To: design team
Subject: kick-off, cleanroom SCARA robot arm

Our customers assemble sensors, optics and medical devices in ISO class 5 rooms. They need a four-axis SCARA arm that moves parts between trays and fixtures without shedding dirt on them. We expect to sell 600 a year.

**Work**
- Reach 600 mm, vertical stroke 200 mm, payload 10 kg.
- The outer edge is swept through at least 230°. Over the front half, the tool also works in to 200 mm from the shoulder axis.
- The tool end rises to at least 70 mm above the mounting face and goes down to 100 mm below it.
- Tool speed 4 m/s with the arm stretched, 1 m/s vertically, and 1,300°/s in rotation, 300° each way.
- Repeatability ±0.03 mm.

**Room**
- At most 30 kg, so that two people can lift it in.
- Base within 260 x 210 mm including its connectors, but not the mating plugs. Height under 850 mm, below the filter hood.

**Fits to**
- Pedestal: four M8 on a 165 mm square, and two 8 mm dowels 120 mm apart, 3 mm inside the front screws.
- Tools: they clamp on a 25 mm h7 shaft end, 30 mm long, with a bore of at least 15 mm for hoses.
- Cell: a suction line with 8 mm tube that draws 60 L/min.
- Our existing controller, in its own cabinet: 200 V servo drives, 24 V and 5 V.
- Tool services on the arm: 15 signal wires, two 6 mm and two 4 mm air tubes.

**Safety and service**
- The load stays up when power fails. With the drives off, the arm can be freed by hand.
- Position is kept through two years switched off.
- The cabling is replaced without opening a joint.

We build small robots, with a machine shop and bench assembly. The volume won't carry dedicated tooling for large metal parts, and fitters work with hand tools.

## Design

**What the arm must swing and hold**

I estimate 1.7 kg for the moving shaft, so 11.7 kg with payload, 12.6 kg for the outer arm with its motors, and 4.4 kg for the inner arm.

- Stretched out, the inertia about the shoulder is 11.7 × 0.6² + 12.6 × 0.45² + 0.2 ≈ 7 kg m².
- The static tilting moment there is (11.7 × 0.6 + 12.6 × 0.45 + 4.4 × 0.16) × 9.81 ≈ 131 N m.
- The vertical axis holds 11.7 × 9.81 = 115 N.
- ±0.03 mm at 600 mm is 0.17 arcminutes.

**Design decisions**

1. **Arm lengths: 325 + 275 mm.** Equal 300 mm links would also reach. The shorter outer link cuts the elbow's inertia from shaft and payload from 11.7 × 0.3² = 1.05 to 0.88 kg m², which suits a smaller elbow gear. Folded to 150°, the tool comes within 163 mm of the shoulder axis.

2. **Strain wave gears at shoulder and elbow.** A planetary gear with 3 arcminutes of play would let the tool wander 0.5 mm. Both units are 80 to 1 with a built-in crossed roller bearing, so no second bearing is fitted.
   - J1: 750 W motor, size 25 gear, 63 N m rated and 137 N m peak. 137 / 7 gives about 19.6 rad/s², before the rotor's own inertia. At 300°/s the motor runs at 4,000 rpm. The static tilting moment puts a couple of 131 / 0.089 ≈ 1.5 kN on the rollers; at the lift's 600 N peak it is (600 × 0.6 + 62) / 0.089 ≈ 4.7 kN.
   - J2: 400 W motor, size 20 gear, 34 and 74 N m. When J1 accelerates alone at that rate, J2 must hold about 50 N m. At 375°/s its motor runs at 5,000 rpm.
   - Twelve M4 on a 102 mm circle carry J1's peak at 137 / 0.051 / 12 = 224 N each. Tightened to 4 kN (grade 8.8), each holds about 0.15 × 4,000 = 600 N by friction.

3. **One shaft for lift and roll.** A screw beside a separate spline shaft needs a yoke that travels 200 mm over the arm. I use a hollow 25 mm ball screw spline with 25 mm lead and two driven nuts. Their seats are 92 mm apart and piloted within 0.015 mm of one axis. The price is that a pure roll needs both motors.
   - Lift: 200 W motor, belt 24 to 36 teeth, 212 N rated and 600 N peak against 115 N of weight. At 1,100 mm/s the motor runs at 3,960 rpm. Belt pull peaks at 83 N; 9 mm of 5GT allows 252 N.
   - Roll: 200 W motor, 12 to 1, 6.9 N m rated and 14 N m peak, 1,500°/s. One belt stage would need a 192-tooth wheel, 306 mm across, so there are two: 20 to 80 and 16 to 48 teeth. The last belt sees 14 / 0.0382 = 367 N; 15 mm of 5GT allows 420 N.
   - Both motors have brakes. With only the screw nut held, the weight would turn the shaft down its own thread.

4. **Bellows to seal the shaft.** A lip seal can't close on a shaft with ball tracks. Two bellows, 94 mm across with 20 folds, cover it above and below the arm. The lower one closes to 56 mm and opens to 256 mm. Their moving ends ride on ball bearings, so the shaft turns without twisting them. As one closes the other opens, and the air passes between them through two 22 mm vents in the arm's floor.

5. **Air drawn through the arm.** The 60 L/min enter through nine slots (1,290 mm², about 0.8 m/s) and a foam filter under the outer arm. They sweep the belts, pass through the conduit to the base and leave at the suction union. Every cover along this path has a gasket.

6. **Cables outside the joints.** Leads through the joints would need hollow gears and offset motors, since the motor shafts fill the centres. One 34.5 mm conduit arches from behind the shoulder to the elbow axis, with a swivel at each end. The bundle is tied at both ends and lies loose between, so twist stays off the contacts. The robot's own leads end in a floating plug under a panel on the arm. Conduit, panel and leads lift off as one spare part.

7. **Three sand castings in A356.** Cut from solid, the outer frame alone would start as a 12.5 kg block (408 x 154 x 74 mm), and die casting needs tooling that 600 a year won't carry. Walls are nominally 7 mm. The inner arm is open below for its core and closed by a sheet cover. Draft and 2.5 mm of stock on milled faces are drawn in.

8. **Stops outside the software limits.** J1 and J2 meet urethane-capped screws of grade 12.9 (M12 and M10) 1.5° beyond ±132° and ±150°. The shaft has rubber bumpers 5 mm beyond each end of its stroke.

9. **Position memory.** A 2.4 Ah cell feeds the encoders 0.1 mA: 24,000 h, or 2.7 years. It is changed from outside while a capacitor keeps the counts.

**Making**

- Base, inner arm, outer frame: sand cast, milled, painted with seats masked.
- Upper cover and belt housing: ABS V0, injection moulded in two-plate moulds, so every moulded recess opens along the pull.
- Flange, adapters, collars, cuff housings, intermediate shaft: turned, and drilled or milled where needed.
- Screw nut bracket, intermediate housing, clamp rings: milled from solid 6061.
- Nut pulleys: turned, with grooves milled to the belt's form.
- Panels, sheet brackets, motor plates: laser-cut, and bent where needed.
- Finned inlet plate: sawn from an extrusion and slotted.
- Gaskets, bumpers, filter: cut on steel-rule dies.
- Bought: motors, gears, ball screw spline, belts, the other pulleys, bellows, conduit, connectors, warning label.

**Assembly**

1. Build the J1 gear, flange, adapter and motor as one drive, and lower it into the base.
2. Fit the base's two stop screws, the bottom cover with its board, and the inner arm.
3. On the bench, fit the J2 gear and motor to the outer frame, then the spline nut and intermediate shaft. Tension the last belt with its wedge screw.
4. Lower the shaft with its screw nut, then fit both motors. A spring balance on each motor plate sets belt tension.
5. Fit bumpers, harness bracket, covers and bellows.
6. Set the outer arm on the inner one and screw it from below. Then close the inner arm's cover and fit the J1 stop screw under it.
7. Drop the tested harness in from above, plug in J1 through the open back, and close the rear panel.

For service, once the upper cover and the harness bracket are off, three screws free the J2 motor with its adapter while the arm stays on.

**Check against the brief**

- Reach 600 mm, stroke 200 mm: met. Payload 10 kg: met on drive torque; the tilting ratings of the gear bearings and of the shaft's nuts are still to be confirmed.
- Sweep 230°: met, 264°. In to 200 mm at the front: met, 163 mm. Folded toward the base, the controller must stop J2 earlier to keep the shaft clear.
- Tool end: met, from 82 mm above the mounting face to 118 mm below.
- Speeds: met, 0.6 × 5.24 + 0.275 × 6.54 = 4.9 m/s, 1.1 m/s and 1,500°/s, ±360°. Continuous duty at full payload is bounded by the rated torques.
- Repeatability: to be tested.
- Mass: met at the specified 24 kg. My sum by link is 26.4 kg, so the first unit must be weighed; that too is under 30 kg.
- Base: met, 234 x 184 mm with connectors. Height: met, 743 mm with the shaft up against its bumper.
- ISO class 5: to be tested.
- Pedestal: met, four 9 mm holes for M8 on a 165 mm square, two 8 mm dowel holes 120 mm apart and 3 mm inside the front screws. Suction: met, 8 mm union. Controller connections: met, 200 V motors, 24 V brakes, 5 V encoders. Shaft end: met, 33 mm free, 18 mm bore; the shaft is ordered with this end ground to h7. Tool services: met, a 15-pin socket, two 6 mm and two 4 mm air unions.
- Load held: brakes fitted; holding and closing time to be tested.
- Freed by hand: to be tested. J1 and J2 have no brakes, so they can be pushed. A button releases the other two, but needs 24 V, and the load must be supported first. Unsupported, it would drop on whoever is being freed, so a yellow label on the panel, just below the button, says to support it first. The test must be done with 10 kg on the shaft.
- Position memory: met with a fresh cell, 2.7 years.
- Cabling replaced without opening a joint: met, the harness runs outside both and unplugs at each end.

Known weak spot: the stop caps have walls of only 1.5 mm (J1) and 3 mm (J2). They cushion a slow run into the stop. After a full-speed runaway, caps and screws must be replaced, J2's with the outer arm off, and the arm and both gears checked. It isn't shown that the stops hold such a blow: J1 brings ½ × 7 × 5.24² = 96 J, which over the 3 mm of two caps averages 32 kN, and its M12 bears 60 kN in shear. The peak loads on both axes must be worked out before release, and the caps thickened if screws or castings can't take them.

design.py (build123d, millimetres) builds the pieces and their assembly, and ends with product, the parts list, where each made piece names the folder of its shop programs. Its other words: bodies: what moves as one, the first standing still; joins: how the copies of a body hold; joints: a tree, each at 0 in the pose drawn; stops: copies that meet at the end of a range; couples: gears, screws, belts and cables; springs: their two ends; cables: drawn only; order: each copy with the way it comes from, and how far; show: about six seconds of the product at work; stands: false if it is held, hung or bolted down; mounted: what a wall, door or bench holds; in_place: wound, tied or threaded where it sits; yearly: how many are made in a year; spec: the ratings, loads, sizes and flows of such a product; drives: what moves each axis; tools: tool points with their payload; unit: two parts of one bought reducer or screw. Part 1 of 5:

FILE: design.py
"""Four-axis cleanroom SCARA robot: 600 mm reach, 200 mm stroke, 10 kg payload."""

import functools
import math

from build123d import *


# ---------------------------------------------------------------- axes
INNER_LENGTH, OUTER_LENGTH = 325, 275
J1_POSE, J2_POSE = -100, 90  # from the arm stretched out toward -x
J1_LIMIT, J2_LIMIT, J4_LIMIT, STROKE = 132, 150, 360, 200
OVERRUN, OVERTRAVEL = 1.5, 5  # degrees from the limits of J1 and J2 to their buffers, and mm from each end of the stroke to its bumper
INNER_Z, OUTER_Z, TIP_Z = 194, 256, 82  # undersides of both arms, and the tool end, above the table

# ---------------------------------------------------------------- shop sizes
STOCK = 2.5  # left on castings where they are machined
CAST_SLOPE, MOULD_SLOPE = math.tan(math.radians(2)), math.tan(math.radians(1))  # draft
CAST_FILLET, LEAD_IN, PLAY = 3, 0.5, 0.01  # PLAY comes off the radius of each spigot
FREE_PLAY, PRESS = 0.08, 0.02  # off the radius of the J1 flange's pilot; interference of a bearing, pin or plug
NUT_PLAY = 0.005  # g6 on the three pilots between the quill's nuts, which so stand within 0.015 of one axis
PITCH = {3: 0.5, 4: 0.7, 5: 0.8, 6: 1, 8: 1.25, 10: 1.5, 12: 1.75}  # ISO metric coarse
TAP_DRILL = {3: 2.5, 4: 3.3, 5: 4.2, 6: 5, 8: 6.8, 10: 8.5, 12: 10.2}
CLEARANCE = {3: 3.4, 4: 4.5, 5: 5.5, 6: 6.6, 8: 9}
COUNTERBORE = {3: 6.5, 4: 8, 5: 10, 6: 11}
SHEET = 2  # panels, covers and brackets
GASKET, GASKET_FITTED = 1, 0.85
CAP_HEAD = {3: (5.5, 2.5), 4: (7, 3), 5: (8.5, 4), 6: (10, 5), 10: (16, 8), 12: (18, 10)}  # ISO 4762: head, key
BUTTON_HEAD = {3: (5.7, 1.65, 2), 4: (7.6, 2.2, 2.5)}  # ISO 7380: head, height, key
WASHER = {4: (4.3, 9, 0.8), 5: (5.3, 10, 1)}  # ISO 7089
TOOTHED_WASHER, WASHER_TEETH = (4.3, 8, 0.5), (11, 0.4, 1)  # DIN 6798 A, M4; its teeth, and the width and depth of the cuts between them
SHOULDER, SHOULDER_HEAD, SHOULDER_THREAD, SHOULDER_NECK = (5, 6), (9, 4, 2.5), 8, (3, 2)  # a shoulder screw with an M4 thread
PIN_D, PIN_L, PIN_SUNK, PIN_HOLE = 3, 10, 6, (3.1, 5)  # ISO 2338 pins clock the J1 flange and both gears
GAUGE_HOLE = (6, 10)  # H7; each arm has one for the pin of its milling fixture
BUFFER_WALL, BUFFER_STRETCH = {12: 1.5, 10: 3}, 0.3  # urethane, stretched over the head of a stop screw
FLIP = Rot(180, 0, 0)
UP = (Align.CENTER, Align.CENTER, Align.MIN)
DOWN = (Align.CENTER, Align.CENTER, Align.MAX)


def polar(radius, angle, centre=(0, 0)):
    return centre[0] + radius * math.cos(math.radians(angle)), centre[1] + radius * math.sin(math.radians(angle))


def bolt_circle(diameter, count, start=0, centre=(0, 0)):
    return [polar(diameter / 2, start + 360 * k / count, centre) for k in range(count)]


def both_sides(*points):
    return [(x, side * y) for x, y in points for side in (1, -1)]


def moved(points, by):
    return [(x + by[0], y + by[1]) for x, y in points]


def buffer_radius(screw):
    return CAP_HEAD[screw][0] / 2 + BUFFER_WALL[screw]


def stretched_radius(screw):
    """A buffer keeps its section as it goes over the screw's head."""
    head = CAP_HEAD[screw][0] / 2
    return math.sqrt(buffer_radius(screw) ** 2 - (head - BUFFER_STRETCH / 2) ** 2 + head ** 2)


def stop_angle(limit, radius, apart):
    """The angle between two stops with their joint at zero; they touch when their centres are so far apart."""
    return limit + OVERRUN + 2 * math.degrees(math.asin(apart / 2 / radius))


# ---------------------------------------------------------------- bought drives
# Servo motors on IEC 60 and 80 mm flanges
MOTOR_750 = dict(frame=80, flange=9, pilot=70, circle=90, screw=6, shaft=19, shaft_l=35, body=90, brake=0, key=(6, 14, 3.5))
MOTOR_400 = dict(frame=60, flange=7, pilot=50, circle=70, screw=5, shaft=14, shaft_l=30, body=72, brake=0, key=(5, 12, 3))
MOTOR_200 = dict(frame=60, flange=7, pilot=50, circle=70, screw=5, shaft=11, shaft_l=30, body=54, brake=29, key=None)
MOTOR_PILOT_H, MOTOR_RECESS, ENCODER_L, KEY_END, SHAFT_FLAT, SHAFT_THREAD = 3, 3.5, 20, 3, 1, 12
PLUG_W, PLUG_L, PLUG_H, SOCKET_H, POWER_SOCKET = 18, 14, 9, 5, 12
POWER_INSERT, ENCODER_INSERT = (10, 14), (11, 12)  # a motor's two sockets: neither takes the other's plug, whichever way it is turned
MOTOR_SHIELD, MOTOR_WALL, MOTOR_BEARING = 17, 4, (16, 9)  # each bearing is 16 larger than its shaft, and 9 wide
# Hat-type strain wave units, sizes 25 and 20, each with its crossed roller bearing
GEAR_25 = dict(od=110, outer_circle=102, spline=85, spline_circle=77, height=34, spline_t=10, cup=63, race=89, roller=4.2, screw=4, skirt=3, seals=(67, 92), motor=MOTOR_750)
GEAR_20 = dict(od=90, outer_circle=84, spline=70, spline_circle=62, height=28.5, spline_t=8.5, cup=51, race=72, roller=3.4, screw=3, skirt=9, seals=(54, 74), motor=MOTOR_400)
GEAR_RATIO, INPUT_SCREWS, OUTPUT_SCREWS, GEAR_FLANGE, GEAR_THREAD, GEAR_SHAFT_END, GEAR_WEB = 80, 16, 12, 3, 10.5, 11, 3
CORD, CORD_GROOVE, CORD_ROOM = 1.5, 1.15, 1.8  # O-rings: the cord, and the depth and width that it is given
# Ball screw spline 25 x 25, both nuts in support bearings
QUILL_D, QUILL_BORE, QUILL_L, QUILL_LEAD = 25, 18, 656, 25
NUT_D, NUT_FLANGE, NUT_FLANGE_T, NUT_CIRCLE, NUT_RING_L, NUT_NOSE, NUT_THREAD = 66, 86, 7, 75, 29, 20, 11
NUT_SCREW_DEPTH = 11
SCREW_NUT = dict(d=47, length=58, circle=40)
SPLINE_NUT = dict(d=52, length=71, circle=44)
TRACK_R, TRACK_ANGLES = 1.6, (0, 120, 240)
# Toothed belts, 3GT and 5GT: from the pitch line to the land and to the back, a tooth's depth and radius, and the radii at a groove's root and mouth
GT3 = dict(pitch=3, land=0.38, back=0.8, depth=1.17, tooth=0.85, root=0.88, mouth=0.25)  # allows a pull of 20 N a mm of width; J4 asks 128 at its peak
GT5 = dict(pitch=5, land=0.57, back=1.17, depth=1.97, tooth=1.44, root=1.51, mouth=0.48)  # allows 28 N a mm; J3 asks 83 at its peak, and J4 181, and 367 at its peak
FLANK_ANGLE, TIP_PLAY = 12, 0.02  # teeth and grooves have the same flanks; a tooth's tip stands this far off its groove's root
J3_TEETH, J4_FIRST_TEETH, J4_SECOND_TEETH = (24, 36), (20, 80), (16, 48)
J3_BELT, J4_FIRST_BELT, J4_SECOND_BELT = (102, 9), (113, 9), (68, 15)  # teeth and width
PULLEY_HUB_D, PULLEY_HUB_L, PULLEY_FLANGE, PULLEY_FACE = 23, 7.5, 1.2, 10.3  # on the motors
# Ball bearings 6001 and 6805: bore, outside, width, inner ring's shoulder
BEARING_6001, BEARING_6805 = (12, 28, 8, 17.1), (25, 37, 7, 28.8)
# Flat snap rings: seat, groove, thickness, radial width
RING_28, RING_37, RING_25 = (28, 29.2, 1.2, 1.8), (37, 38.2, 1.5, 2.3), (25, 24.2, 1.2, 1.8)
RING_PLAY = 0.1

# ---------------------------------------------------------------- base
BASE_R, BASE_BACK, BASE_H = 68, 143, 176
COLLAR_R, COLLAR_FROM, COLLAR_TO = 71.5, 150, 157
FOOT_FRONT, FOOT_HALF, FOOT_T, FOOT_CORNER = -69, 92, 12.3, 8
FOOT_HOLES, FOOT_SEAT_D, FOOT_SEAT_Z = both_sides((-55, 82.5), (110, 82.5)), 24, 11  # M8, 165 mm square
DOWEL_HOLES, DOWEL_D = both_sides((-52, 60)), 8
BASE_WALL, ROOM_FLOOR, ROOM_ROOF, ROOM_BACK = 7, 13, 155, 135
BASE_THREAD, WINDOW_CORNER = {4: 9, 6: 12, 12: 25}, 9
J1_BORE, FLANGE_SCREWS, FLANGE_PIN = 112, bolt_circle(126, 8, 22.5), (63, 0)
HATCH_R, HATCH_BACK, HATCH_LEDGE, HATCH_DEPTH = 47, 119, 11, 5.5  # opening in the floor
HATCH_SCREWS = both_sides((-37, 37), (42, 52.5), (119, 52.5))
PANEL_Z, PANEL_SIZE, PANEL_WINDOW = 86, (114, 128), (90, 104)
PANEL_SCREWS = [(x, y) for x in (-51, 51) for y in (-57, 0, 57)]
CONDUIT_X, PLATE_X, PLATE_SIZE, PLATE_WINDOW = 120, 115.5, (51, 116), (37, 84)  # the fitting clears the inner arm even with the J1 buffers crushed
PLATE_SCREWS, PLATE_DEPTH = both_sides((-17, 50), (17, 50)), SHEET + GASKET_FITTED
PLATE_CORNER, POCKET_PLAY = 6, 0.5
J1_STOP_R, J1_STOP, J1_STOP_L = 91, 12, (20, 30)  # M12 of grade 12.9, which bears 60 kN of shear; its length in the base and in the arm
J1_BUFFERS = both_sides(polar(J1_STOP_R, 180 - stop_angle(J1_LIMIT, J1_STOP_R, 2 * stretched_radius(J1_STOP))))
FLANGE_D, FLANGE_T, FLANGE_SINK = 142, 13, 6.5
SPIGOT_L, GEAR_RECESS, FLANGE_BORE, ADAPTER_RECESS = 4, 2, 50, 3
J1_ADAPTER_D, J1_ADAPTER_T, J1_ADAPTER_SEAL, J1_ADAPTER_SCREWS = 104, 12, 57, bolt_circle(94, 4)
J1_ADAPTER_PLAY = 0.02  # f7, off the radius; the Oldham coupling takes it up
J1_GEAR_Z = BASE_H + FLANGE_T - GEAR_RECESS
J1_ADAPTER_TOP = BASE_H - SPIGOT_L + ADAPTER_RECESS
J1_MOTOR_Z = J1_ADAPTER_TOP - J1_ADAPTER_T
J1_SINK, J2_SINK = 4.5, 3.5  # counterbores of the circular splines' screws
# On the rear panel, across and up from its middle
POWER_AT, ENCODER_AT, RECEPTACLE_D = (-22, 30), (22, 30), 28
USER_AT, EARTH_AT, CELL_AT, SUCTION_AT = (22, 0), (-34, 0), (-22, -38), (22, -38)
AIR_6_AT, AIR_4_AT = [(-33, -17), (33, -17)], [(-11, -17), (11, -17)]
SUCTION_TUBE, SUCTION_D, SUCTION_NUT = 8, 16, (19, 4)  # M16 x 1
CELL_D, CELL_L, HOLDER_D, HOLDER_L, HOLDER_FLANGE, HOLDER_NUT, HOLDER_CAP = 14.5, 50.5, 20, 57, (24, 4), (23, 4), (17, 5)  # M20 x 1, and M17 x 1 on its cap
BARREL_D, BARREL_L, BARREL_NUT, UNION_H = 12, 12, (14, 4), 11  # M12 x 1 on unions, lamp and button
BARREL_PLAY, FITTING_HOLE = 0.3, 32.5
BARREL_HOLE = BARREL_D + BARREL_PLAY
RECEPTACLE_L, RECEPTACLE_NUT, DSUB_L, LAMP_R = 16, (34, 5), 12, 12
RECEPTACLE_FLANGE, RECEPTACLE_THREAD = (34, 3), 6.5  # mounted from behind, so that each stays on the harness and passes the conduit's window
DSUB_CUTOUT, DSUB_POSTS = (28.8, 11.4), [(-16.65, 0), (16.65, 0)]  # DA-15, mounted from behind
# On the bottom cover
BOARD_T, BOARD_HOLE, STANDOFF_L, STANDOFF_D = 1.6, 3.2, 8, {3: 4.2, 4: 7.1}
BATTERY_BOARD, BATTERY_BOARD_AT, BATTERY_BOARD_HOLES = (60, 76), (66, 0), both_sides((-25, 33), (25, 33))
INPUT_HEADER, CELL_HEADER, ENCODER_HEADERS = (22, 0), (-22, 0), [(0, y) for y in (-24, -8, 8, 24)]
# The harness is tied to a bracket at each end of the conduit, so that no twist or pull reaches a plug or a union
BUNDLE_R, TIE_POST, TIE_POST_L, TIE_POST_THREAD = 11.6, 25, 12, 6.5
TIE_BRACKET, TIE_WAIST, TIE_Z = (12, 30.5, 16), (8, 6), -10  # width, reach and depth; the waist's width and length
TIE_STRAP, TIE_HEAD = (4.8, 1.3), (5.6, 8, 7.9)
PLATE_EARTH_AT = (10, -33)  # from the fitting: the conduit plate's earth stud, on a land that is left bare of paint

# ---------------------------------------------------------------- inner arm: J1 at its origin, J2 toward -x
ARM_H, SHOULDER_R, ELBOW_R, ARM_TAPER, ARM_EDGE = 52, 63.5, 58.5, 1.5, 2.5
ELBOW = (-INNER_LENGTH, 0)
ARM_WALL, ARM_RIB, ARM_RIB_X = 7, 6, (-160, -178)  # the two cross ribs are staggered
STOP_RIB, STOP_BOSS_R = 16, 15  # a wall from side to side takes the blow on the J1 stop, and outlasts the screw
J1_SEAT_Z = J1_GEAR_Z + GEAR_25["height"] - INNER_Z
J1_SCREW_Z, J1_DOME_D, J1_DOME_Z = 40, 82, 44
J2_GEAR_Z = 8  # the circular spline's face, above the outer arm's underside
J2_SEAT_Z = OUTER_Z + J2_GEAR_Z - GEAR_20["height"] - INNER_Z
J2_ROOM_D, J2_ROOM_Z, J2_SCREW_Z = 102, 27, 28.5
J2_STOP_R, J2_STOP, J2_STOP_SEAT = 57, 10, (16.5, 2)  # M10 of grade 12.9, which bears 42 kN; each head is sunk in its casting
J1_LUG, J2_BUFFER = (-J1_STOP_R, 0), (J2_STOP_R - INNER_LENGTH, 0)
ARM_COVER_T, ARM_COVER_INSET = 1.5, 2.5
ARM_COVER_SCREWS = [(ARM_RIB_X[0], 52), (ARM_RIB_X[1], -52), (-235, 0), ELBOW]
ARM_THREAD = {4: 10, 10: 18.5, 12: 33}  # depths of tapped holes
ARM_GAUGE = (60 - INNER_LENGTH, 0)
# A 3 mm blade lies in a notch of this arm and in a groove of the next link when their joint is at zero
ZERO_MARK, ZERO_GROOVE = (3, 2, 6), (10, 1.5)  # across, deep and high; the groove's length and depth
J2_MARK = (-INNER_LENGTH, ELBOW_R - ARM_TAPER)
CAP_H, CAP_D = 2.5, 8.25  # plugs over the shoulder's screws

# ---------------------------------------------------------------- outer arm: J2 at its origin, the quill toward -x
QUILL_AT = (-OUTER_LENGTH, 0)
NOSE_X, END_R, BELLY = -287, 60.5, 77  # the plan: two round ends and bowed sides
FRAME_H, FRAME_TAPER, FRAME_EDGE = 74, 1.8, 1.5
FRAME_RIM, FRAME_FLOOR, PAD_Z, BOSS_R, FRAME_RIB = 7, 9, 16, 7, 6
FRAME_THREAD, IDLER_SCREW_DEPTH = {3: 6, 4: 10, 5: 14.5, 10: 18.5}, 10.5  # depths of tapped holes
COVER_SCREWS = both_sides((-211, 62), (22, 43))
J2_BORE, J2_PAD_R, J2_PAD_Z = 50, 44, 19  # the wave generator comes out through this bore, on its motor
J2_ADAPTER_D, J2_ADAPTER_T, J2_ADAPTER_BORE, J2_MOTOR_SEAL, J2_ADAPTER_SCREWS = 80, 8, 34, 40, [polar(36, a) for a in (22.5, 180, -22.5)]
J2_LUGS, J2_LUG_TOP = both_sides(polar(J2_STOP_R, stop_angle(J2_LIMIT, J2_STOP_R, stretched_radius(J2_STOP) + CAP_HEAD[J2_STOP][0] / 2))), 30  # two bare screw heads
J4_INDEX = (-341, 0)  # a pin in this gauge hole carries the square that sets the tool's flat at zero
J4_INDEX_HOLE = (GAUGE_HOLE[0], 6)  # it ends in the floor, below the thin wall of the nose
TOWER_R, TOWER_FOOT_R, TOWER_FOOT_Z, SPLINE_SEAT_Z, NUT_RECESS = 42, 49, 23, 16, 87
BRACKET_H, BRACKET_SPIGOT, BRACKET_EAR_T, BRACKET_EAR_R = 34, 74, 10, 7
BRACKET_SCREWS = both_sides((-35, 35), (35, 35))
IDLER_AT, IDLER_HOLE, IDLER_SLOT, IDLER_SCREWS = (-189, 0), 40, 6, both_sides((0, 27))  # the intermediate shaft
IDLER_BODY_D, IDLER_BOTTOM, IDLER_TOP, IDLER_FLANGE_R, IDLER_FLANGE_T, IDLER_EAR_R, IDLER_PAD_D = 35, 7, 32, 21.5, 6, 10, 78
# The cone of a countersunk M8 screw wedges the intermediate housing away from the quill, and so tensions the last belt
WEDGE_AT, WEDGE_HEAD_D, WEDGE_SEAT_D, WEDGE_L = (-28, 0), 17.92, 16, 20
CHANNEL_DEPTH, CHANNEL_R = 4, (42, 17)  # room for the last belt
# The 4.3 L/s that the lower bellows pumps pass through these 760 mm2 at under 50 Pa, into the arm and on to the upper bellows
VENTS, VENT_D = both_sides((-219.5, 18)), 22
# The 60 L/min that are drawn off come in through 1290 mm2 of slots in the finned plate at 0.8 m/s, and through the filter in this window, at under 20 Pa
FLOOR_WINDOW, FLOOR_WINDOW_AT = (46, 62), (-102, 0)
FILTER_T, FILTER_LEDGE, FILTER_SEAT = 6, 3, 3.5  # open-cell foam, 60 pores an inch; the finned plate squeezes its rim into a rebate
J3_AT, J4_AT, J3_FACE_Z, J4_FACE_Z = (-98, 31.5), (-105, -31.5), 117, 60
MOTOR_PLATE_T, MOTOR_PLATE_SIZE, MOTOR_PLATE_CORNER, SLOT_TRAVEL = 5, (100, 60), (14, 8), 4
MOTOR_PLATE_SLOTS = [(41, 14), (41, -14), (-41, 6)]
HOOK_AT, HOOK_D = (41, 0), 6  # a spring balance pulls here while the slots' screws are tightened
J3_POSTS, J4_POSTS = moved([(x, -y) for x, y in MOTOR_PLATE_SLOTS], J3_AT), moved(MOTOR_PLATE_SLOTS, J4_AT)
J4_POST_Z, PILLAR_D = J4_FACE_Z - MOTOR_PLATE_T, 14
SCREW_SEAT_Z = FRAME_H + BRACKET_H
# Pulleys: heights from the face that each one seats on
SCREW_PULLEY = dict(form=GT5, teeth=J3_TEETH[1], nut=SCREW_NUT, rim=(-4, 8), hub=14, hub_d=51)
SPLINE_PULLEY = dict(form=GT5, teeth=J4_SECOND_TEETH[1], nut=SPLINE_NUT, rim=(-7.5, 9), hub=14, hub_d=56)
PULLEY_BORE = 27
IDLER_PULLEY_RIM, IDLER_SEAT_D, IDLER_HUB_D, IDLER_WINDOW_D = (3, 14), 10, 17, 8
IDLER_KEY, IDLER_KEY_FROM, IDLER_KEYWAY_TO, END_WASHER_D = (3, 12, 1.8), 0.5, 6.4, 29
SPLINE_FACE_Z, SCREW_FACE_Z = SPLINE_SEAT_Z - NUT_NOSE, SCREW_SEAT_Z + NUT_NOSE
PINION_Z = (SPLINE_FACE_Z - SPLINE_PULLEY["rim"][1], SPLINE_FACE_Z - SPLINE_PULLEY["rim"][0])
J3_BELT_Z = SCREW_FACE_Z + sum(SCREW_PULLEY["rim"]) / 2
J4_BELT_Z = (IDLER_TOP + sum(IDLER_PULLEY_RIM) / 2, sum(PINION_Z) / 2)
# Finned plate under the motors; it is the grille of the air inlet
FIN_PLATE_X, FIN_PLATE_W, FIN_PLATE_H, FIN_BASE = (-150, -68), 88, 7, 3
FIN_SLOTS, FIN_PITCH, FIN_GAP, FIN_FIRST, FIN_RAMP = 9, 5, 3, -124, 7
FIN_SCREWS = both_sides((-136, 39), (-75, 39))
GRILLE_SLOT, GRILLE_AT = (58, 2.5), [(FIN_FIRST + FIN_GAP / 2 + k * FIN_PITCH, 0) for k in range(FIN_SLOTS)]  # right through, between the fins
# Upper cover
SEAL_T, SEAL_FITTED, SEAL_W = 2, 1.3, 4
COVER_Z, COVER_INSET, COVER_WALL, COVER_EDGE = FRAME_H + SEAL_FITTED, 4.8, 2.5, 2
ROOF_Z, ROOF_BREAK, ROOF_ANGLE, ROOF_BLEND = 212, -92, 17, 8
# Across the roof at x: how far its top dips, the top's half width, then half width and drop of the knee and of the eave
ROOF_ROWS = [(70, 0, 32, 50, 19, 54, 43), (0, 0, 32, 52, 21, 58, 43), (ROOF_BREAK, 0, 32, 56, 24, 68, 43), (-215, 0, 37, 66, 30, 76, 43), (-328, 0, 42, 71, 30, 81, 43), (-360, 15, 43, 72, 30, 82, 43)]
GROOVE_R, GROOVE_FLOOR, GROOVE_WAYS, PAD_D = 6.5, 3, (97, -97, 63, -63), 8
NECK_D, NECK_Z, NECK_CONE, NECK_ANGLE, NECK_BLEND = 50, (175, 187), 58, 11, 4
WINDOW_BACK, WINDOW_SLOPE, WINDOW_W, WINDOW_R = 31, 66, 44, 4  # one opening under the whole user panel
# User panel: level behind the roof's break, and down the slope ahead of it
USER_PANEL_W, USER_PANEL_BACK, USER_PANEL_SLOPE, USER_PANEL_CORNER, BEND_R = 65, 37, 80, 4, 2
USER_SEAL_T, USER_LIFT, USER_SEAL_BEND = 3, 2, 10  # its foam gasket takes up the difference in height between cover and bracket
LAMP_AT, ARM_AIR_6_AT, ARM_AIR_4_AT = (-38, 0), both_sides((-77, 13)), both_sides((-57, 13))
ARM_USER_AT, BUTTON_AT, SLOPE_SCREWS = (-24, 0), (-52, 0), both_sides((-14, 28.5), (-73, 28.5))
SLOPE_EARTH_AT = (-38, -14)  # its earth stud, on a land that is left bare of paint
WARNING_LABEL, WARNING_LABEL_AT = (15, 46, 0.25), (-69.5, 0)  # just below the button, between the panel's two lowest screws
TAPPING_PILOT, TAPPING_DEPTH, TAPPING_BOSS, TAPPING_PAD = 2.3, 8.5, 6.5, 5
# Harness bracket
ARCH_X, ARCH_HALF, ARCH_FOOT, ARCH_TOP, ARCH_TAIL = (-34, -4), 36, 52, 139, (32, 24)
ARCH_SCREWS, ARCH_STANDOFFS = both_sides((-27, 46.5), (-13, 46.5)), both_sides((-26, 17), (26, 17))
ARCH_LAP, ARCH_BOLTS, LEG_TOP, ARM_EARTH_AT = 120, [(-8, 127), (8, 127)], 186, (-27, -25.5)
BRAKE_BOARD, BRAKE_BOARD_Z, BRAKE_BOARD_HOLES = (64, 40), 162, both_sides((-9, 16), (9, 16))
SUPPLY_HEADER, BRAKE_HEADERS, BACKUP_HEADER, HEADER_H = (-17, -11), [(-17, 0), (-17, 9)], (-26, 9), 7
BACKUP_HEADER_H = 6  # JST PH, where the others are XH, so that the encoders' backup lead fits no 24 V header
BACKUP_AT, BACKUP_SIZE = (19, 0), (21.5, 7.5)  # a coin capacitor keeps the arm's three encoders counting while the harness plug is out
# The harness ends in a plug that hangs under the user panel and meets its socket on the bracket by itself, so that
# panel, conduit, tubes and user lead lift away as one, and the cover after them
HANGERS, HANGER_L, SPACER_FLATS, SPACER_THREAD, SPACER_STUD, STUD_L = [(-TIE_POST, 0), (TIE_POST, 0)], 45, 7, 10, 8, 10
TIE_HANGER_L = 25  # the rear hanger is in two lengths, with the tie bracket between them
PLUG_HOOD, PLUG_NOSE, PLUG_EAR = (38, 37, 10), (27, 13, 12), (61, 14, 5.7)
PLUG_CHAMBERS = both_sides((0, 9.5))  # signals, and power
# The plug floats this far each way on two shoulder screws; socket, standoffs and panel stray by 0.85 in all, and two pointed pins find the socket first
PLUG_FLOAT, GUIDE_PINS, GUIDE_PIN, GUIDE_POINT, GUIDE_PLAY = 1.25, [(-16.5, 0), (16.5, 0)], (4, 17), (0.6, 3.5), 0.05
SOCKET_BODY, SOCKET_SCREWS, SOCKET_THREAD, SOCKET_PLAY = (40, 37, 18), [(-8, 0), (8, 0)], 8, 0.1
USER_PANEL_Z = ROOF_Z + USER_LIFT
PLUG_Z, PLUG_POST_L, PANEL_POST_L = USER_PANEL_Z - HANGER_L - WASHER[4][2], HANGER_L - TIE_HANGER_L - SHEET, USER_PANEL_Z - ARCH_TOP
# Belt housing
HOUSING_R, HOUSING_TAIL_X, HOUSING_TAIL_R, HOUSING_WALL = 46.5, -173, 14, 2.2
HOUSING_LIP, HOUSING_STEP, HOUSING_STEP_Z, HOUSING_DEPTH = 3, 1, -19, 36
HOUSING_TOP, LIP_TAIL_X, LIP_TAIL_R = -GASKET_FITTED, -176, 21
HOUSING_RAMP = [(-228, -HOUSING_DEPTH), (-212, -33), (-174, -18.5)]
HOUSING_NECK_D, HOUSING_NECK_Z, HOUSING_CONE = 60, (-56, -43), 68
HOUSING_SCREWS, HOUSING_WAYS, HOUSING_EAR_R = [(-323, 0), *both_sides((-256, 44), (-172, 21.5))], (180, 76, -76, 77, -77), 4.5
HOUSING_BOSS = 9  # the three screws round the quill seat on bosses, and the two at the tail on the lip
HOUSING_SEATS = [HOUSING_BOSS] * 3 + [HOUSING_LIP] * 2

# ---------------------------------------------------------------- quill, from its tip
FLAT_FROM, FLAT_L, FLAT_DEPTH, FLAT_SEAT_D, TOOL_END = 8, 12, 1, 4, 33
STOP_D, STOP_H, STOP_BOSS, STOP_SLIT, STOP_SCREW_X, STOP_SEAT_Y, STOP_HEAD_D = 40, 12, (28.5, 2.5), 1.5, -16.3, -4, 7.5
BUMPER_D, BUMPER_BORE, BUMPER_T = 40, 24.3, 8
CUFF_H, CUFF_LIP, CUFF_LIP_D = 14, 1.5, 33
BELLOWS_D, BELLOWS_ROOT, FOLDS, FILM, CUFF_WALL = 94, 57, 20, 0.5, 1
CLAMP_H, CLAMP_WALL, CLAMP_LUG, CLAMP_LUG_W, CLAMP_SLIT, CLAMP_ROOT = 12, 4, 9, 14, 2, 3.5
COLLAR_L = STOP_H + STOP_BOSS[1]
CUFF_SET = COLLAR_L + GASKET_FITTED - CUFF_LIP  # a seal lies between each end collar and its cuff's bearing
CUFF_Z = (TOOL_END + CUFF_SET, QUILL_L - CUFF_SET)  # outer ends of the two cuff housings
CUFF_L, NIB_SQUEEZE = CLAMP_H + 1, 0.1

# ---------------------------------------------------------------- conduit: M32 x 1.5 fittings for 34.5 mm tube
CONDUIT_D, FITTING_THREAD, FITTING_THREAD_L, FITTING_BORE = 34.5, 32, 10, 27
FITTING_R, FITTING_H, SWIVEL_H, FITTING_SOCKET, FITTING_NUT = 21.5, 67, 12, 20, (36, 5)
FITTING_HEX, FITTING_COLLAR, FITTING_LIP, FITTING_LATCH = (46, 15), (22, 21), (23, 3), (12, 5)
KNEE_R, KNEE_AT, KNEE_ANGLE, KNEE_L, KNEE_BEND = 20.5, (-6, 26), 47, 47, 36
ARCH_PATH = [(-20, 424, 97), (29, 588, 40), (204, 601, -28)]  # toward the elbow, height and slope


# ================================================================ shapes that several pieces use
def eased(points):
    """A profile in which (r, z, c) is a corner with a chamfer c."""
    out = []
    for before, here, after in zip(points[-1:] + points[:-1], points, points[1:] + points[:1]):
        for other in (before, after) if len(here) > 2 else ():
            share = here[2] / math.dist(here[:2], other[:2])
            out.append((here[0] + (other[0] - here[0]) * share, here[1] + (other[1] - here[1]) * share))
        out += [here] if len(here) == 2 else []
    return out


def turned(points):
    with BuildPart() as part:
        with BuildSketch(Plane.XZ):
            Polygon(*eased(points), align=None)
        revolve(axis=Axis.Z)
    return part.part


def sleeve(inside, outside, z0, z1, edge=0):
    """The profile of a plain ring, by its diameters."""
    return [(d / 2, z, edge)[:3 if edge and d else 2] for d, z in ((inside, z0), (outside, z0), (outside, z1), (inside, z1))]


def cord_wall(seal):
    """The radius of the rebate round an O-ring of this bore."""
    return seal / 2 + CORD_ROOM


def tapered(*levels):
    """A drafted solid between outlines at two or more heights."""
    return Solid.make_loft([sketch.face().outer_wire().moved(Pos(0, 0, z)) for z, sketch in levels], ruled=True)


def belted(xa, ra, xb, rb):
    """Two circles on the x axis and the straights that join them."""
    sin = (ra - rb) / (xb - xa)
    a, b = [(x + r * sin, r * math.sqrt(1 - sin * sin)) for x, r in ((xa, ra), (xb, rb))]
    with BuildSketch() as plan:
        with BuildLine():
            Line(a, b)
            ThreePointArc(b, (xb + rb, 0), (b[0], -b[1]))
            Line((b[0], -b[1]), (a[0], -a[1]))
            ThreePointArc((a[0], -a[1]), (xa - ra, 0), a)
        make_face()
    return plan.sketch


def rounded(size, corner, at=(0, 0), grow=0):
    with BuildSketch() as plan:
        with Locations(at):
            RectangleRounded(size[0] + 2 * grow, size[1] + 2 * grow, corner + grow)
    return plan.sketch


def slot(radius, length):
    """A slot whose first end is centred on the origin."""
    with BuildSketch() as plan:
        with Locations((length / 2, 0)):
            SlotCenterToCenter(length, 2 * radius)
    return plan.sketch


def above(points, z):
    """Places for screws and holes that go down from height z."""
    return [Pos(x, y, z) for x, y in points]


def below(points, z):
    """Places for screws and holes that go up from height z."""
    return [Pos(x, y, z) * FLIP for x, y in points]


def drill_depth(size, depth):
    return depth + 3 * PITCH[size]


@functools.cache
def tapped(size, depth):
    """A blind tapped hole."""
    core, end = TAP_DRILL[size] / 2, -drill_depth(size, depth)
    return turned([(0, 0), (size / 2, 0), (size / 2, -depth), (core, -depth), (core, end), (0, end - core * math.tan(math.radians(20)))])


@functools.cache
def bored(d, depth, lead=0):
    """A plain hole, with a lead-in if something is fitted into it."""
    return turned([(0, 0), (d / 2 + lead, 0), *([(d / 2, -lead)] if lead else []), (d / 2, -depth), (0, -depth)])


@functools.cache
def drilled(d, depth):
    """A blind hole that ends in the drill's point."""
    return turned([(0, 0), (d / 2, 0), (d / 2, -depth), (0, -depth - d / 2 * math.tan(math.radians(20)))])


@functools.cache
def reamed(d, depth):
    """A blind hole that is reamed 1 beyond this depth, and drilled 1 further."""
    return bored(d, depth + 1) + drilled(round(d - 0.2, 1), depth + 2)


def stop_seat(depth):
    """The seat and the thread of a J2 stop screw."""
    return bored(*J2_STOP_SEAT) + Pos(0, 0, -J2_STOP_SEAT[1]) * tapped(J2_STOP, depth)


def zero_cut(length, depth):
    """A zero mark that runs in from an edge at the origin, toward -x."""
    with BuildPart() as mark:
        with BuildSketch():
            SlotOverall(2 * length, ZERO_MARK[0])
        extrude(amount=-depth)
    return mark.part


@functools.cache
def sunk(size, sink, depth):
    """A counterbored hole for a cap screw."""
    head, shank = COUNTERBORE[size] / 2, CLEARANCE[size] / 2
    return turned([(0, 0), (head, 0), (head, -sink), (shank, -sink), (shank, -depth), (0, -depth)])


def cast_boss(radius, floor, top):
    """A drafted boss with a fillet at its root."""
    root = radius + (top - floor) * CAST_SLOPE
    with BuildPart() as boss:
        with BuildSketch(Plane.XZ) as half:
            Polygon((0, floor - 1), (root + CAST_FILLET, floor - 1), (root + CAST_FILLET, floor), (root, floor), (radius, top), (0, top), align=None)
            fillet(half.vertices().sort_by_distance((root, floor, 0))[0], CAST_FILLET)
        revolve(axis=Axis.Z)
    return boss.part


def cast_rib(start, end, width, floor, top):
    height = top - floor + 1
    root = slot(width / 2 + height * CAST_SLOPE, math.dist(start, end)).face().moved(Pos(0, 0, floor - 1))
    rib = Solid.extrude_taper(root, (0, 0, height), math.degrees(math.atan(CAST_SLOPE)))
    return rib.moved(Pos(*start) * Rot(0, 0, math.degrees(math.atan2(end[1] - start[1], end[0] - start[0]))))


def cast_hollow(d, depth):
    """A round cast pocket that opens at z = 0 and is drafted toward its filleted floor."""
    with BuildPart() as pocket:
        with BuildSketch(Plane.XZ) as half:
            Polygon((0, 0), (d / 2, 0), (d / 2 - depth * CAST_SLOPE, -depth), (0, -depth), align=None)
            fillet(half.vertices().sort_by_distance((d / 2, -depth, 0))[0], CAST_FILLET)
        revolve(axis=Axis.Z)
    return pocket.part


def hexagon(flats, z0, z1):
    with BuildPart() as part:
        with BuildSketch(Plane.XY.offset(z0)):
            RegularPolygon(flats / 2, 6, major_radius=False, rotation=30)
        extrude(amount=z1 - z0)
    return part.part


def motor_holes(motor):
    return bolt_circle(motor["circle"], 4, 45)


def spline_holes(gear, centre=(0, 0)):
    return bolt_circle(gear["spline_circle"], INPUT_SCREWS, 180 / INPUT_SCREWS, centre)


def outer_holes(gear, centre=(0, 0)):
    return bolt_circle(gear["outer_circle"], OUTPUT_SCREWS, 180 / OUTPUT_SCREWS, centre)


def spline_pin(gear):
    return gear["spline_circle"] / 2, 0


def outer_pin(gear, centre=(0, 0)):
    return centre[0] + gear["outer_circle"] / 2, centre[1]


def nut_holes(centre=(0, 0)):
    return bolt_circle(NUT_CIRCLE, 6, 30, centre)


def pulley_holes(nut):
    return bolt_circle(nut["circle"], 6)


# ================================================================ base
REAR = Plane((BASE_BACK, 0, PANEL_Z), x_dir=(0, 1, 0), z_dir=(1, 0, 0)).location


def parted(x0, x1, z0, z1, half):
    """A block with these sizes at y = +-half, drafted from the base's parting plane at y = 0."""
    grow = half * MOULD_SLOPE
    frames = [Wire.make_polygon([(x0 - g, y, z0 - g), (x1 + g, y, z0 - g), (x1 + g, y, z1 + g), (x0 - g, y, z1 + g)]) for y, g in ((-half, 0), (0, grow), (half, 0))]
    return Solid.make_loft(frames, ruled=True)


@functools.cache
def base_outside():
    """The base as it is cast, before it is cored."""
    top, back, reach = BASE_H + STOCK, BASE_BACK + STOCK, FOOT_HALF + STOCK
    with BuildPart() as body:
        Box(back + 1.7, 2 * BASE_R, top + 1.7, align=(Align.MIN, Align.CENTER, Align.MIN))
        fillet(body.edges().group_by(Axis.X)[-1].filter_by(Axis.Z) + body.edges().group_by(Axis.Z)[-1].filter_by(Axis.X), 10)
        Cylinder(BASE_R, top + 2, align=UP)
        add(parted(-120, 200, -STOCK, FOOT_T, reach))
        roots = [e for e in body.edges() if FOOT_T < e.center().Z < FOOT_T + 2 and abs(e.center().Y) < BASE_R + 0.1 and -BASE_R - 0.1 < e.bounding_box().min.X and e.bounding_box().max.X < back + 2 and e.bounding_box().size.Y + abs(e.center().Y) > 1]
        fillet(roots, CAST_FILLET)
        add(turned([(0, COLLAR_FROM - 2), (BASE_R - 1, COLLAR_FROM - 2), (COLLAR_R, COLLAR_TO), (COLLAR_R, top + 2), (0, top + 2)]))
        add(parted(FOOT_FRONT - STOCK - 1, back, -2 * STOCK, top, reach + 1), mode=Mode.INTERSECT)
    return body.part


@functools.cache
def base_room():
    """The core's body: the room for the J1 motor, the board and the cables."""
    r = BASE_R - BASE_WALL
    with BuildPart() as room:
        with BuildSketch(Plane.XY.offset(ROOM_FLOOR)):
            Circle(r)
            Rectangle(ROOM_BACK + 1, 2 * r, align=(Align.MIN, Align.CENTER))
        extrude(amount=ROOM_ROOF - ROOM_FLOOR + 2)
        fillet(room.edges().filter_by(Axis.Z).group_by(Axis.X)[-1], 9)
        fillet(room.edges().group_by(Axis.Z)[0] + room.edges().group_by(Axis.Z)[-1], 6)
        add(parted(-BASE_R, ROOM_BACK - 0.2, ROOM_FLOOR + 1.2, ROOM_ROOF + 0.8, r + 1), mode=Mode.INTERSECT)
    return room.part


def hatch_plan(grow):
    """The opening in the base's floor, and the outline of its cover."""
    with BuildSketch() as plan:
        Circle(HATCH_R + grow)
        Rectangle(HATCH_BACK + grow, 2 * (HATCH_R + grow), align=(Align.MIN, Align.CENTER))
        fillet(plan.vertices().group_by(Axis.X)[-1], 11)
    return plan.sketch


def foot_plan():
    return rounded((BASE_BACK - FOOT_FRONT, 2 * FOOT_HALF), FOOT_CORNER, ((BASE_BACK + FOOT_FRONT) / 2, 0))


def make_base():
    with BuildPart() as base:
        add(base_outside())
        add(base_room(), mode=Mode.SUBTRACT)
        # Milled faces: underside, top, back and the foot's edges
        foot = extrude(foot_plan(), amount=COLLAR_FROM / 2, mode=Mode.PRIVATE)
        with Locations((BASE_BACK, 0, COLLAR_FROM / 2)):
            column = Box(2 * BASE_BACK, 2 * FOOT_HALF, BASE_H - COLLAR_FROM / 2, align=(Align.MAX, Align.CENTER, Align.MIN), mode=Mode.PRIVATE)
        add(foot + column, mode=Mode.INTERSECT)
        with Locations(*above(FOOT_HOLES, FOOT_SEAT_Z + 10)):
            add(bored(FOOT_SEAT_D, 10), mode=Mode.SUBTRACT)
            add(bored(CLEARANCE[8], 30), mode=Mode.SUBTRACT)
        with Locations(*below(DOWEL_HOLES, 0)):
            add(bored(DOWEL_D, 20, LEAD_IN), mode=Mode.SUBTRACT)
        # Top: the seat of the J1 flange, the buffers and the conduit plate
        with Locations((0, 0, BASE_H)):
            add(bored(J1_BORE, 30, LEAD_IN), mode=Mode.SUBTRACT)
        with Locations(*above(FLANGE_SCREWS, BASE_H)):
            add(tapped(6, BASE_THREAD[6]), mode=Mode.SUBTRACT)
        with Locations(*above(J1_BUFFERS, BASE_H)):
            add(tapped(J1_STOP, BASE_THREAD[J1_STOP]), mode=Mode.SUBTRACT)
        with Locations((*FLANGE_PIN, BASE_H)):
            add(reamed(PIN_D - PRESS, PIN_SUNK), mode=Mode.SUBTRACT)
        extrude(rounded(PLATE_SIZE, PLATE_CORNER, (PLATE_X, 0), POCKET_PLAY).moved(Pos(0, 0, BASE_H)), amount=-PLATE_DEPTH, mode=Mode.SUBTRACT)
        extrude(rounded(PLATE_WINDOW, WINDOW_CORNER, (CONDUIT_X, 0)).moved(Pos(0, 0, BASE_H)), amount=-30, mode=Mode.SUBTRACT)
        with Locations(*above(moved(PLATE_SCREWS, (PLATE_X, 0)), BASE_H - PLATE_DEPTH)):
            add(tapped(4, BASE_THREAD[4]), mode=Mode.SUBTRACT)
        # Underside and back: openings and the screws of their covers
        extrude(hatch_plan(HATCH_LEDGE + POCKET_PLAY), amount=HATCH_DEPTH, mode=Mode.SUBTRACT)
        extrude(hatch_plan(0), amount=ROOM_FLOOR + 3, mode=Mode.SUBTRACT)
        with Locations(*below(HATCH_SCREWS, HATCH_DEPTH)):
            add(bored(4, 12), mode=Mode.SUBTRACT)
        extrude(rounded(PANEL_WINDOW, WINDOW_CORNER).moved(REAR), amount=-10, mode=Mode.SUBTRACT)
        with Locations(*[REAR * at for at in above(PANEL_SCREWS, 0)]):
            add(bored(4, 11), mode=Mode.SUBTRACT)
    return base.part


def make_bottom_cover():
    with BuildPart() as cover:
        with BuildSketch():
            add(hatch_plan(HATCH_LEDGE))
            with Locations(*HATCH_SCREWS):
                Circle(CLEARANCE[4] / 2, mode=Mode.SUBTRACT)
            with Locations(*moved(BATTERY_BOARD_HOLES, BATTERY_BOARD_AT)):
                Circle(STANDOFF_D[3] / 2, mode=Mode.SUBTRACT)
        extrude(amount=SHEET)
    return cover.part


def make_bottom_gasket():
    with BuildPart() as gasket:
        with BuildSketch():
            add(hatch_plan(HATCH_LEDGE))
            add(hatch_plan(0), mode=Mode.SUBTRACT)
            with Locations(*HATCH_SCREWS):
                Circle(CLEARANCE[4] / 2, mode=Mode.SUBTRACT)
        extrude(amount=GASKET)
    return gasket.part


def dsub_cutout():
    with BuildSketch() as cutout:
        RectangleRounded(*DSUB_CUTOUT, 3)
        SlotCenterToCenter(math.dist(*DSUB_POSTS), 3.1)
    return cutout.sketch


def make_connector_panel():
    with BuildPart() as panel:
        with BuildSketch():
            RectangleRounded(*PANEL_SIZE, PLATE_CORNER)
            with Locations(*PANEL_SCREWS, EARTH_AT):
                Circle(CLEARANCE[4] / 2, mode=Mode.SUBTRACT)
            with Locations(POWER_AT, ENCODER_AT):
                Circle(RECEPTACLE_D / 2 + 0.2, mode=Mode.SUBTRACT)
            for d, places in ((BARREL_D, AIR_6_AT + AIR_4_AT), (SUCTION_D, [SUCTION_AT]), (HOLDER_D, [CELL_AT])):
                with Locations(*places):
                    Circle((d + BARREL_PLAY) / 2, mode=Mode.SUBTRACT)
            with Locations(USER_AT):
                add(dsub_cutout(), mode=Mode.SUBTRACT)
        extrude(amount=SHEET)
    return panel.part


def flat_gasket(size, window, screws, offset=0, screw=4, grow=0):
    with BuildPart() as gasket:
        with BuildSketch():
            RectangleRounded(*size, PLATE_CORNER)
            add(rounded(window, WINDOW_CORNER, (offset, 0), grow), mode=Mode.SUBTRACT)
            with Locations(*screws):
                Circle(CLEARANCE[screw] / 2, mode=Mode.SUBTRACT)
        extrude(amount=GASKET)
    return gasket.part


def make_panel_gasket():
    return flat_gasket(PANEL_SIZE, PANEL_WINDOW, PANEL_SCREWS)


def make_conduit_gasket():
    return flat_gasket(PLATE_SIZE, PLATE_WINDOW, PLATE_SCREWS, CONDUIT_X - PLATE_X)


def make_conduit_plate():
    with BuildPart() as plate:
        with BuildSketch():
            RectangleRounded(*PLATE_SIZE, PLATE_CORNER)
            with Locations(*PLATE_SCREWS):
                Circle(CLEARANCE[4] / 2, mode=Mode.SUBTRACT)
            with Locations((CONDUIT_X - PLATE_X, 0)):
                Circle(FITTING_HOLE / 2, mode=Mode.SUBTRACT)
            with Locations((CONDUIT_X - PLATE_X, TIE_POST)):
                Circle(STANDOFF_D[4] / 2, mode=Mode.SUBTRACT)
            with Locations(*moved([PLATE_EARTH_AT], (CONDUIT_X - PLATE_X, 0))):
                Circle(4 / 2, mode=Mode.SUBTRACT)
        extrude(amount=SHEET)
    return plate.part


@functools.cache
def make_tie_bracket():
    """Its foot hangs under z = 0, and its tongue lies along the harness, which runs down the z axis."""
    (width, reach, depth), back = TIE_BRACKET, BUNDLE_R + SHEET
    with BuildPart() as bracket:
        with BuildSketch(Plane.XZ) as section:
            Polygon((BUNDLE_R, 0), (BUNDLE_R, -depth), (back, -depth), (back, -SHEET), (reach, -SHEET), (reach, 0), align=None)
            for corner, radius in (((BUNDLE_R, 0, 0), BEND_R + SHEET), ((back, -SHEET, 0), BEND_R)):
                fillet(section.vertices().sort_by_distance(corner)[0], radius)
        extrude(amount=width / 2, both=True)
        with BuildSketch(Plane.YZ):
            with Locations((-width / 2, TIE_Z), (width / 2, TIE_Z)):
                RectangleRounded(width - TIE_WAIST[0], TIE_WAIST[1], LEAD_IN)
        extrude(amount=reach, mode=Mode.SUBTRACT)
        with Locations((TIE_POST, 0, 0)):
            add(bored(CLEARANCE[4], SHEET), mode=Mode.SUBTRACT)
    return bracket.part


J1_FLANGE_PROFILE = [
    (J1_ADAPTER_D / 2, -SPIGOT_L, LEAD_IN), (J1_BORE / 2 - FREE_PLAY, -SPIGOT_L, LEAD_IN), (J1_BORE / 2 - FREE_PLAY, 0), (FLANGE_D / 2, 0, LEAD_IN), (FLANGE_D / 2, FLANGE_T, 0.8),
    (GEAR_25["spline"] / 2, FLANGE_T, LEAD_IN), (GEAR_25["spline"] / 2, FLANGE_T - GEAR_RECESS), (FLANGE_BORE / 2, FLANGE_T - GEAR_RECESS),
    (FLANGE_BORE / 2, ADAPTER_RECESS - SPIGOT_L, LEAD_IN), (J1_ADAPTER_D / 2, ADAPTER_RECESS - SPIGOT_L)]


def make_j1_flange():
    with BuildPart() as flange:
        add(turned(J1_FLANGE_PROFILE))
        with Locations(*above(FLANGE_SCREWS, FLANGE_T)):
            add(sunk(6, FLANGE_SINK, FLANGE_T), mode=Mode.SUBTRACT)
        with Locations(*below(spline_holes(GEAR_25), ADAPTER_RECESS - SPIGOT_L)):
            add(sunk(4, J1_SINK, FLANGE_T), mode=Mode.SUBTRACT)
        with Locations(*below(J1_ADAPTER_SCREWS, ADAPTER_RECESS - SPIGOT_L)):
            add(bored(5, FLANGE_T + SPIGOT_L), mode=Mode.SUBTRACT)
        with Locations(*below([FLANGE_PIN], 0), *above([spline_pin(GEAR_25)], FLANGE_T - GEAR_RECESS)):
            add(drilled(*PIN_HOLE), mode=Mode.SUBTRACT)
        with Locations((FLANGE_D / 2, 0, FLANGE_T)):  # the zero mark of J1
            add(zero_cut(*ZERO_GROOVE), mode=Mode.SUBTRACT)
    return flange.part


J1_ADAPTER_PROFILE = [
    (MOTOR_750["pilot"] / 2, 0, LEAD_IN), (J1_ADAPTER_D / 2 - J1_ADAPTER_PLAY, 0, LEAD_IN), (J1_ADAPTER_D / 2 - J1_ADAPTER_PLAY, J1_ADAPTER_T, 0.8),
    (cord_wall(J1_ADAPTER_SEAL), J1_ADAPTER_T), (cord_wall(J1_ADAPTER_SEAL), J1_ADAPTER_T - CORD_GROOVE), (FLANGE_BORE / 2, J1_ADAPTER_T - CORD_GROOVE, LEAD_IN),
    (FLANGE_BORE / 2, MOTOR_PILOT_H + CORD_GROOVE), (cord_wall(J1_ADAPTER_SEAL), MOTOR_PILOT_H + CORD_GROOVE), (cord_wall(J1_ADAPTER_SEAL), MOTOR_RECESS), (MOTOR_750["pilot"] / 2, MOTOR_RECESS)]

def make_j1_motor_adapter():
    with BuildPart() as adapter:
        add(turned(J1_ADAPTER_PROFILE))
        with Locations(*above(J1_ADAPTER_SCREWS, J1_ADAPTER_T)):
            add(bored(CLEARANCE[5], J1_ADAPTER_T), mode=Mode.SUBTRACT)
        with Locations(*above(motor_holes(MOTOR_750), J1_ADAPTER_T)):
            add(bored(6, J1_ADAPTER_T), mode=Mode.SUBTRACT)
    return adapter.part


def bare_board(size, holes):
    with BuildPart() as board:
        with BuildSketch():
            Rectangle(*size)
            with Locations(*holes):
                Circle(BOARD_HOLE / 2, mode=Mode.SUBTRACT)
        extrude(amount=BOARD_T)
    return board.part


def make_battery_board():
    return bare_board(BATTERY_BOARD, BATTERY_BOARD_HOLES)


# ================================================================ inner arm
def arm_plan(inset):
    return belted(-INNER_LENGTH, ELBOW_R - inset, 0, SHOULDER_R - inset)


def arm_pockets(inset):
    """The six pockets between the arm's walls, hubs, ribs and bosses."""
    with BuildSketch() as plan:
        add(arm_plan(ARM_WALL + inset))
        Circle(SHOULDER_R - 1 + inset, mode=Mode.SUBTRACT)
        with Locations(ELBOW):
            Circle(ELBOW_R - 1 + inset, mode=Mode.SUBTRACT)
        Rectangle(2 * INNER_LENGTH, ARM_RIB - 2 + 2 * inset, mode=Mode.SUBTRACT)
        for x, side in zip(ARM_RIB_X, (Align.MIN, Align.MAX)):
            with Locations((x, 0)):
                Rectangle(ARM_RIB - 2 + 2 * inset, SHOULDER_R, align=(Align.CENTER, side), mode=Mode.SUBTRACT)
        with Locations(J1_LUG):
            Rectangle(STOP_RIB + 2 * inset, 2 * SHOULDER_R, mode=Mode.SUBTRACT)
            Circle(STOP_BOSS_R + inset, mode=Mode.SUBTRACT)
        with Locations(J2_BUFFER):
            Circle(J2_STOP + inset, mode=Mode.SUBTRACT)
        with Locations(*ARM_COVER_SCREWS[:3]):
            Circle(BOSS_R - 1 + inset, mode=Mode.SUBTRACT)
        fillet(plan.vertices(), 4)
    return sorted(plan.faces(), key=lambda pocket: (pocket.center().Y > 0, pocket.center().X))


@functools.cache
def inner_arm_casting():
    roof = ARM_H - ARM_WALL
    with BuildPart() as arm:
        add(tapered((-STOCK, arm_plan(-ARM_TAPER * STOCK / ARM_H)), (ARM_H, arm_plan(ARM_TAPER))))
        fillet(arm.edges().group_by(Axis.Z)[-1], ARM_EDGE)
        for mouth, ceiling in zip(arm_pockets(0), arm_pockets((roof + STOCK) * CAST_SLOPE)):
            pocket = tapered((-STOCK, mouth), (roof, ceiling))
            add(pocket.fillet(CAST_FILLET, pocket.edges().group_by(Axis.Z)[-1]), mode=Mode.SUBTRACT)
        # Rooms for the two gears and for the elbow's screws
        with Locations(*below([(0, 0)], -STOCK)):
            add(cast_hollow(GEAR_25["od"] - 2 * STOCK + 1, J1_SEAT_Z), mode=Mode.SUBTRACT)
        with Locations(*below([(0, 0)], J1_SEAT_Z - STOCK)):
            add(cast_hollow(J1_DOME_D, J1_DOME_Z - J1_SEAT_Z + STOCK), mode=Mode.SUBTRACT)
        with Locations(*above([ELBOW], ARM_H)):
            add(cast_hollow(GEAR_20["od"] - 2 * STOCK, ARM_H - J2_SEAT_Z - STOCK), mode=Mode.SUBTRACT)
        with Locations(*below([ELBOW], -STOCK)):
            add(cast_hollow(J2_ROOM_D, J2_ROOM_Z + STOCK), mode=Mode.SUBTRACT)
        with Locations(*below([ELBOW], 0)):
            add(cast_boss(BOSS_R - 1, -J2_ROOM_Z, STOCK))
    return arm.part


def make_inner_arm():
    with BuildPart() as arm:
        add(inner_arm_casting())
        split(bisect_by=Plane.XY, keep=Keep.TOP)
        with Locations(*below([(0, 0)], 0)):
            add(bored(GEAR_25["od"], J1_SEAT_Z, LEAD_IN), mode=Mode.SUBTRACT)
        with Locations(*above(outer_holes(GEAR_25), ARM_H)):
            add(sunk(4, ARM_H - J1_SCREW_Z, ARM_H - J1_SEAT_Z), mode=Mode.SUBTRACT)
        with Locations(*above([ELBOW], ARM_H)):
            add(bored(GEAR_20["od"], ARM_H - J2_SEAT_Z, LEAD_IN), mode=Mode.SUBTRACT)
        with Locations(*below(outer_holes(GEAR_20, ELBOW), J2_ROOM_Z - 3)):
            add(sunk(3, J2_SCREW_Z - J2_ROOM_Z + 3, ARM_H / 2), mode=Mode.SUBTRACT)
        with Locations((*J2_BUFFER, ARM_H)):
            add(stop_seat(ARM_THREAD[J2_STOP]), mode=Mode.SUBTRACT)
        with Locations(*below([J1_LUG], 0)):
            add(tapped(J1_STOP, ARM_THREAD[J1_STOP]), mode=Mode.SUBTRACT)
        with Locations(*below(ARM_COVER_SCREWS, 0)):
            add(tapped(4, ARM_THREAD[4]), mode=Mode.SUBTRACT)
        with Locations(*below([outer_pin(GEAR_25)], J1_SEAT_Z), *above([outer_pin(GEAR_20, ELBOW)], J2_SEAT_Z)):
            add(drilled(*PIN_HOLE), mode=Mode.SUBTRACT)
        with Locations(*below([ARM_GAUGE], 0)):
            add(reamed(*GAUGE_HOLE), mode=Mode.SUBTRACT)
        with Locations(*below([(SHOULDER_R, 0)], 0), Pos(*J2_MARK, ARM_H) * Rot(0, 0, 90)):  # the zero marks of J1 and J2
            add(zero_cut(*ZERO_MARK[1:]), mode=Mode.SUBTRACT)
    return arm.part


def make_arm_cover():
    with BuildPart() as cover:
        with BuildSketch() as plan:
            add(arm_plan(ARM_COVER_INSET))
            Circle(SHOULDER_R - ARM_COVER_INSET - 1, mode=Mode.SUBTRACT)
            with Locations((-BOSS_R * 2, 0)):
                Rectangle(2 * SHOULDER_R, 2 * SHOULDER_R, align=(Align.MIN, Align.CENTER), mode=Mode.SUBTRACT)
            with Locations(*ARM_COVER_SCREWS):
                Circle(CLEARANCE[4] / 2, mode=Mode.SUBTRACT)
            with Locations(J1_LUG):
                Circle(buffer_radius(J1_STOP) + POCKET_PLAY, mode=Mode.SUBTRACT)
        extrude(amount=ARM_COVER_T)
    return cover.part


# ================================================================ outer arm
def outer_plan(inset):
    """The outer arm seen from above: a round nose and tail, joined by two bowed sides."""
    half, sag, r = -NOSE_X / 2, BELLY - END_R, END_R - inset
    sin = 2 * sag * half / (half ** 2 + sag ** 2)
    nose, tail = (NOSE_X - r * sin, r * math.sqrt(1 - sin * sin)), (r * sin, r * math.sqrt(1 - sin * sin))
    with BuildSketch() as plan:
        with BuildLine():
            ThreePointArc(nose, (-half, BELLY - inset), tail)
            ThreePointArc(tail, (r, 0), (tail[0], -tail[1]))
            ThreePointArc((tail[0], -tail[1]), (-half, inset - BELLY), (nose[0], -nose[1]))
            ThreePointArc((nose[0], -nose[1]), (NOSE_X - r, 0), nose)
        make_face()
    return plan.sketch


@functools.cache
def frame_outside():
    return tapered(*[(z, outer_plan(FRAME_TAPER * z / FRAME_H)) for z in (-STOCK, FRAME_H + STOCK)])


@functools.cache
def frame_room(wider=0):
    """The inside of the frame as it is cast, with its tower, pads, posts and ribs, these so much wider than drawn."""
    top, floor, inset = FRAME_H + STOCK, FRAME_FLOOR, FRAME_TAPER + FRAME_RIM
    outward = lambda x, y: (x, math.copysign(BELLY, y))
    rib = lambda start, end, width, height: cast_rib(start, end, width + wider, floor, height)
    with BuildPart() as room:
        add(tapered((floor, outer_plan(inset + (top - floor) * MOULD_SLOPE)), (top, outer_plan(inset))))
        fillet(room.edges().group_by(Axis.Z)[0], CAST_FILLET)
        with Locations(QUILL_AT):
            add(cast_boss(TOWER_FOOT_R, floor, TOWER_FOOT_Z), mode=Mode.SUBTRACT)
            add(cast_boss(TOWER_R - 0.5, TOWER_FOOT_Z, top), mode=Mode.SUBTRACT)
        add(cast_boss(J2_PAD_R, floor, J2_PAD_Z + STOCK), mode=Mode.SUBTRACT)
        add(rib(*J2_LUGS, 2 * J2_STOP, J2_LUG_TOP), mode=Mode.SUBTRACT)
        with Locations(IDLER_AT):
            add(cast_boss(IDLER_SCREWS[0][1] + BOSS_R, floor, PAD_Z + STOCK), mode=Mode.SUBTRACT)
        add(rib(*moved([WEDGE_AT], IDLER_AT), QUILL_AT, 2 * BOSS_R + 2, PAD_Z + STOCK / 2), mode=Mode.SUBTRACT)
        for x, y in BRACKET_SCREWS:
            start = (QUILL_AT[0] + x, y)
            add(rib(start, (start[0] + min(x, 0) / 2, 2 * y), 2 * BOSS_R, top), mode=Mode.SUBTRACT)
        for x, y in COVER_SCREWS:
            add(rib((x, y), (x + max(x, 0) / 2, 1.5 * y), 2 * BOSS_R - 3, top), mode=Mode.SUBTRACT)
        for x, y in ARCH_SCREWS + [((a[0] + b[0]) / 2, a[1]) for a, b in zip(ARCH_SCREWS, ARCH_SCREWS[2:])]:
            add(rib((x, y), outward(x, y), 2 * BOSS_R - 4, top), mode=Mode.SUBTRACT)
        for posts, height in ((J3_POSTS, top), (J4_POSTS, J4_POST_Z + STOCK)):
            with Locations(*posts):
                add(cast_boss(BOSS_R - 0.5, floor, height), mode=Mode.SUBTRACT)
            add(rib(posts[0], outward(*posts[0]), FRAME_RIB - 1, height - 10), mode=Mode.SUBTRACT)
        add(rib(J3_POSTS[2], outward(*J3_POSTS[2]), FRAME_RIB - 1, top - 10), mode=Mode.SUBTRACT)
    return room.part


def filter_plan():
    return rounded(FLOOR_WINDOW, WINDOW_CORNER, FLOOR_WINDOW_AT, FILTER_LEDGE)
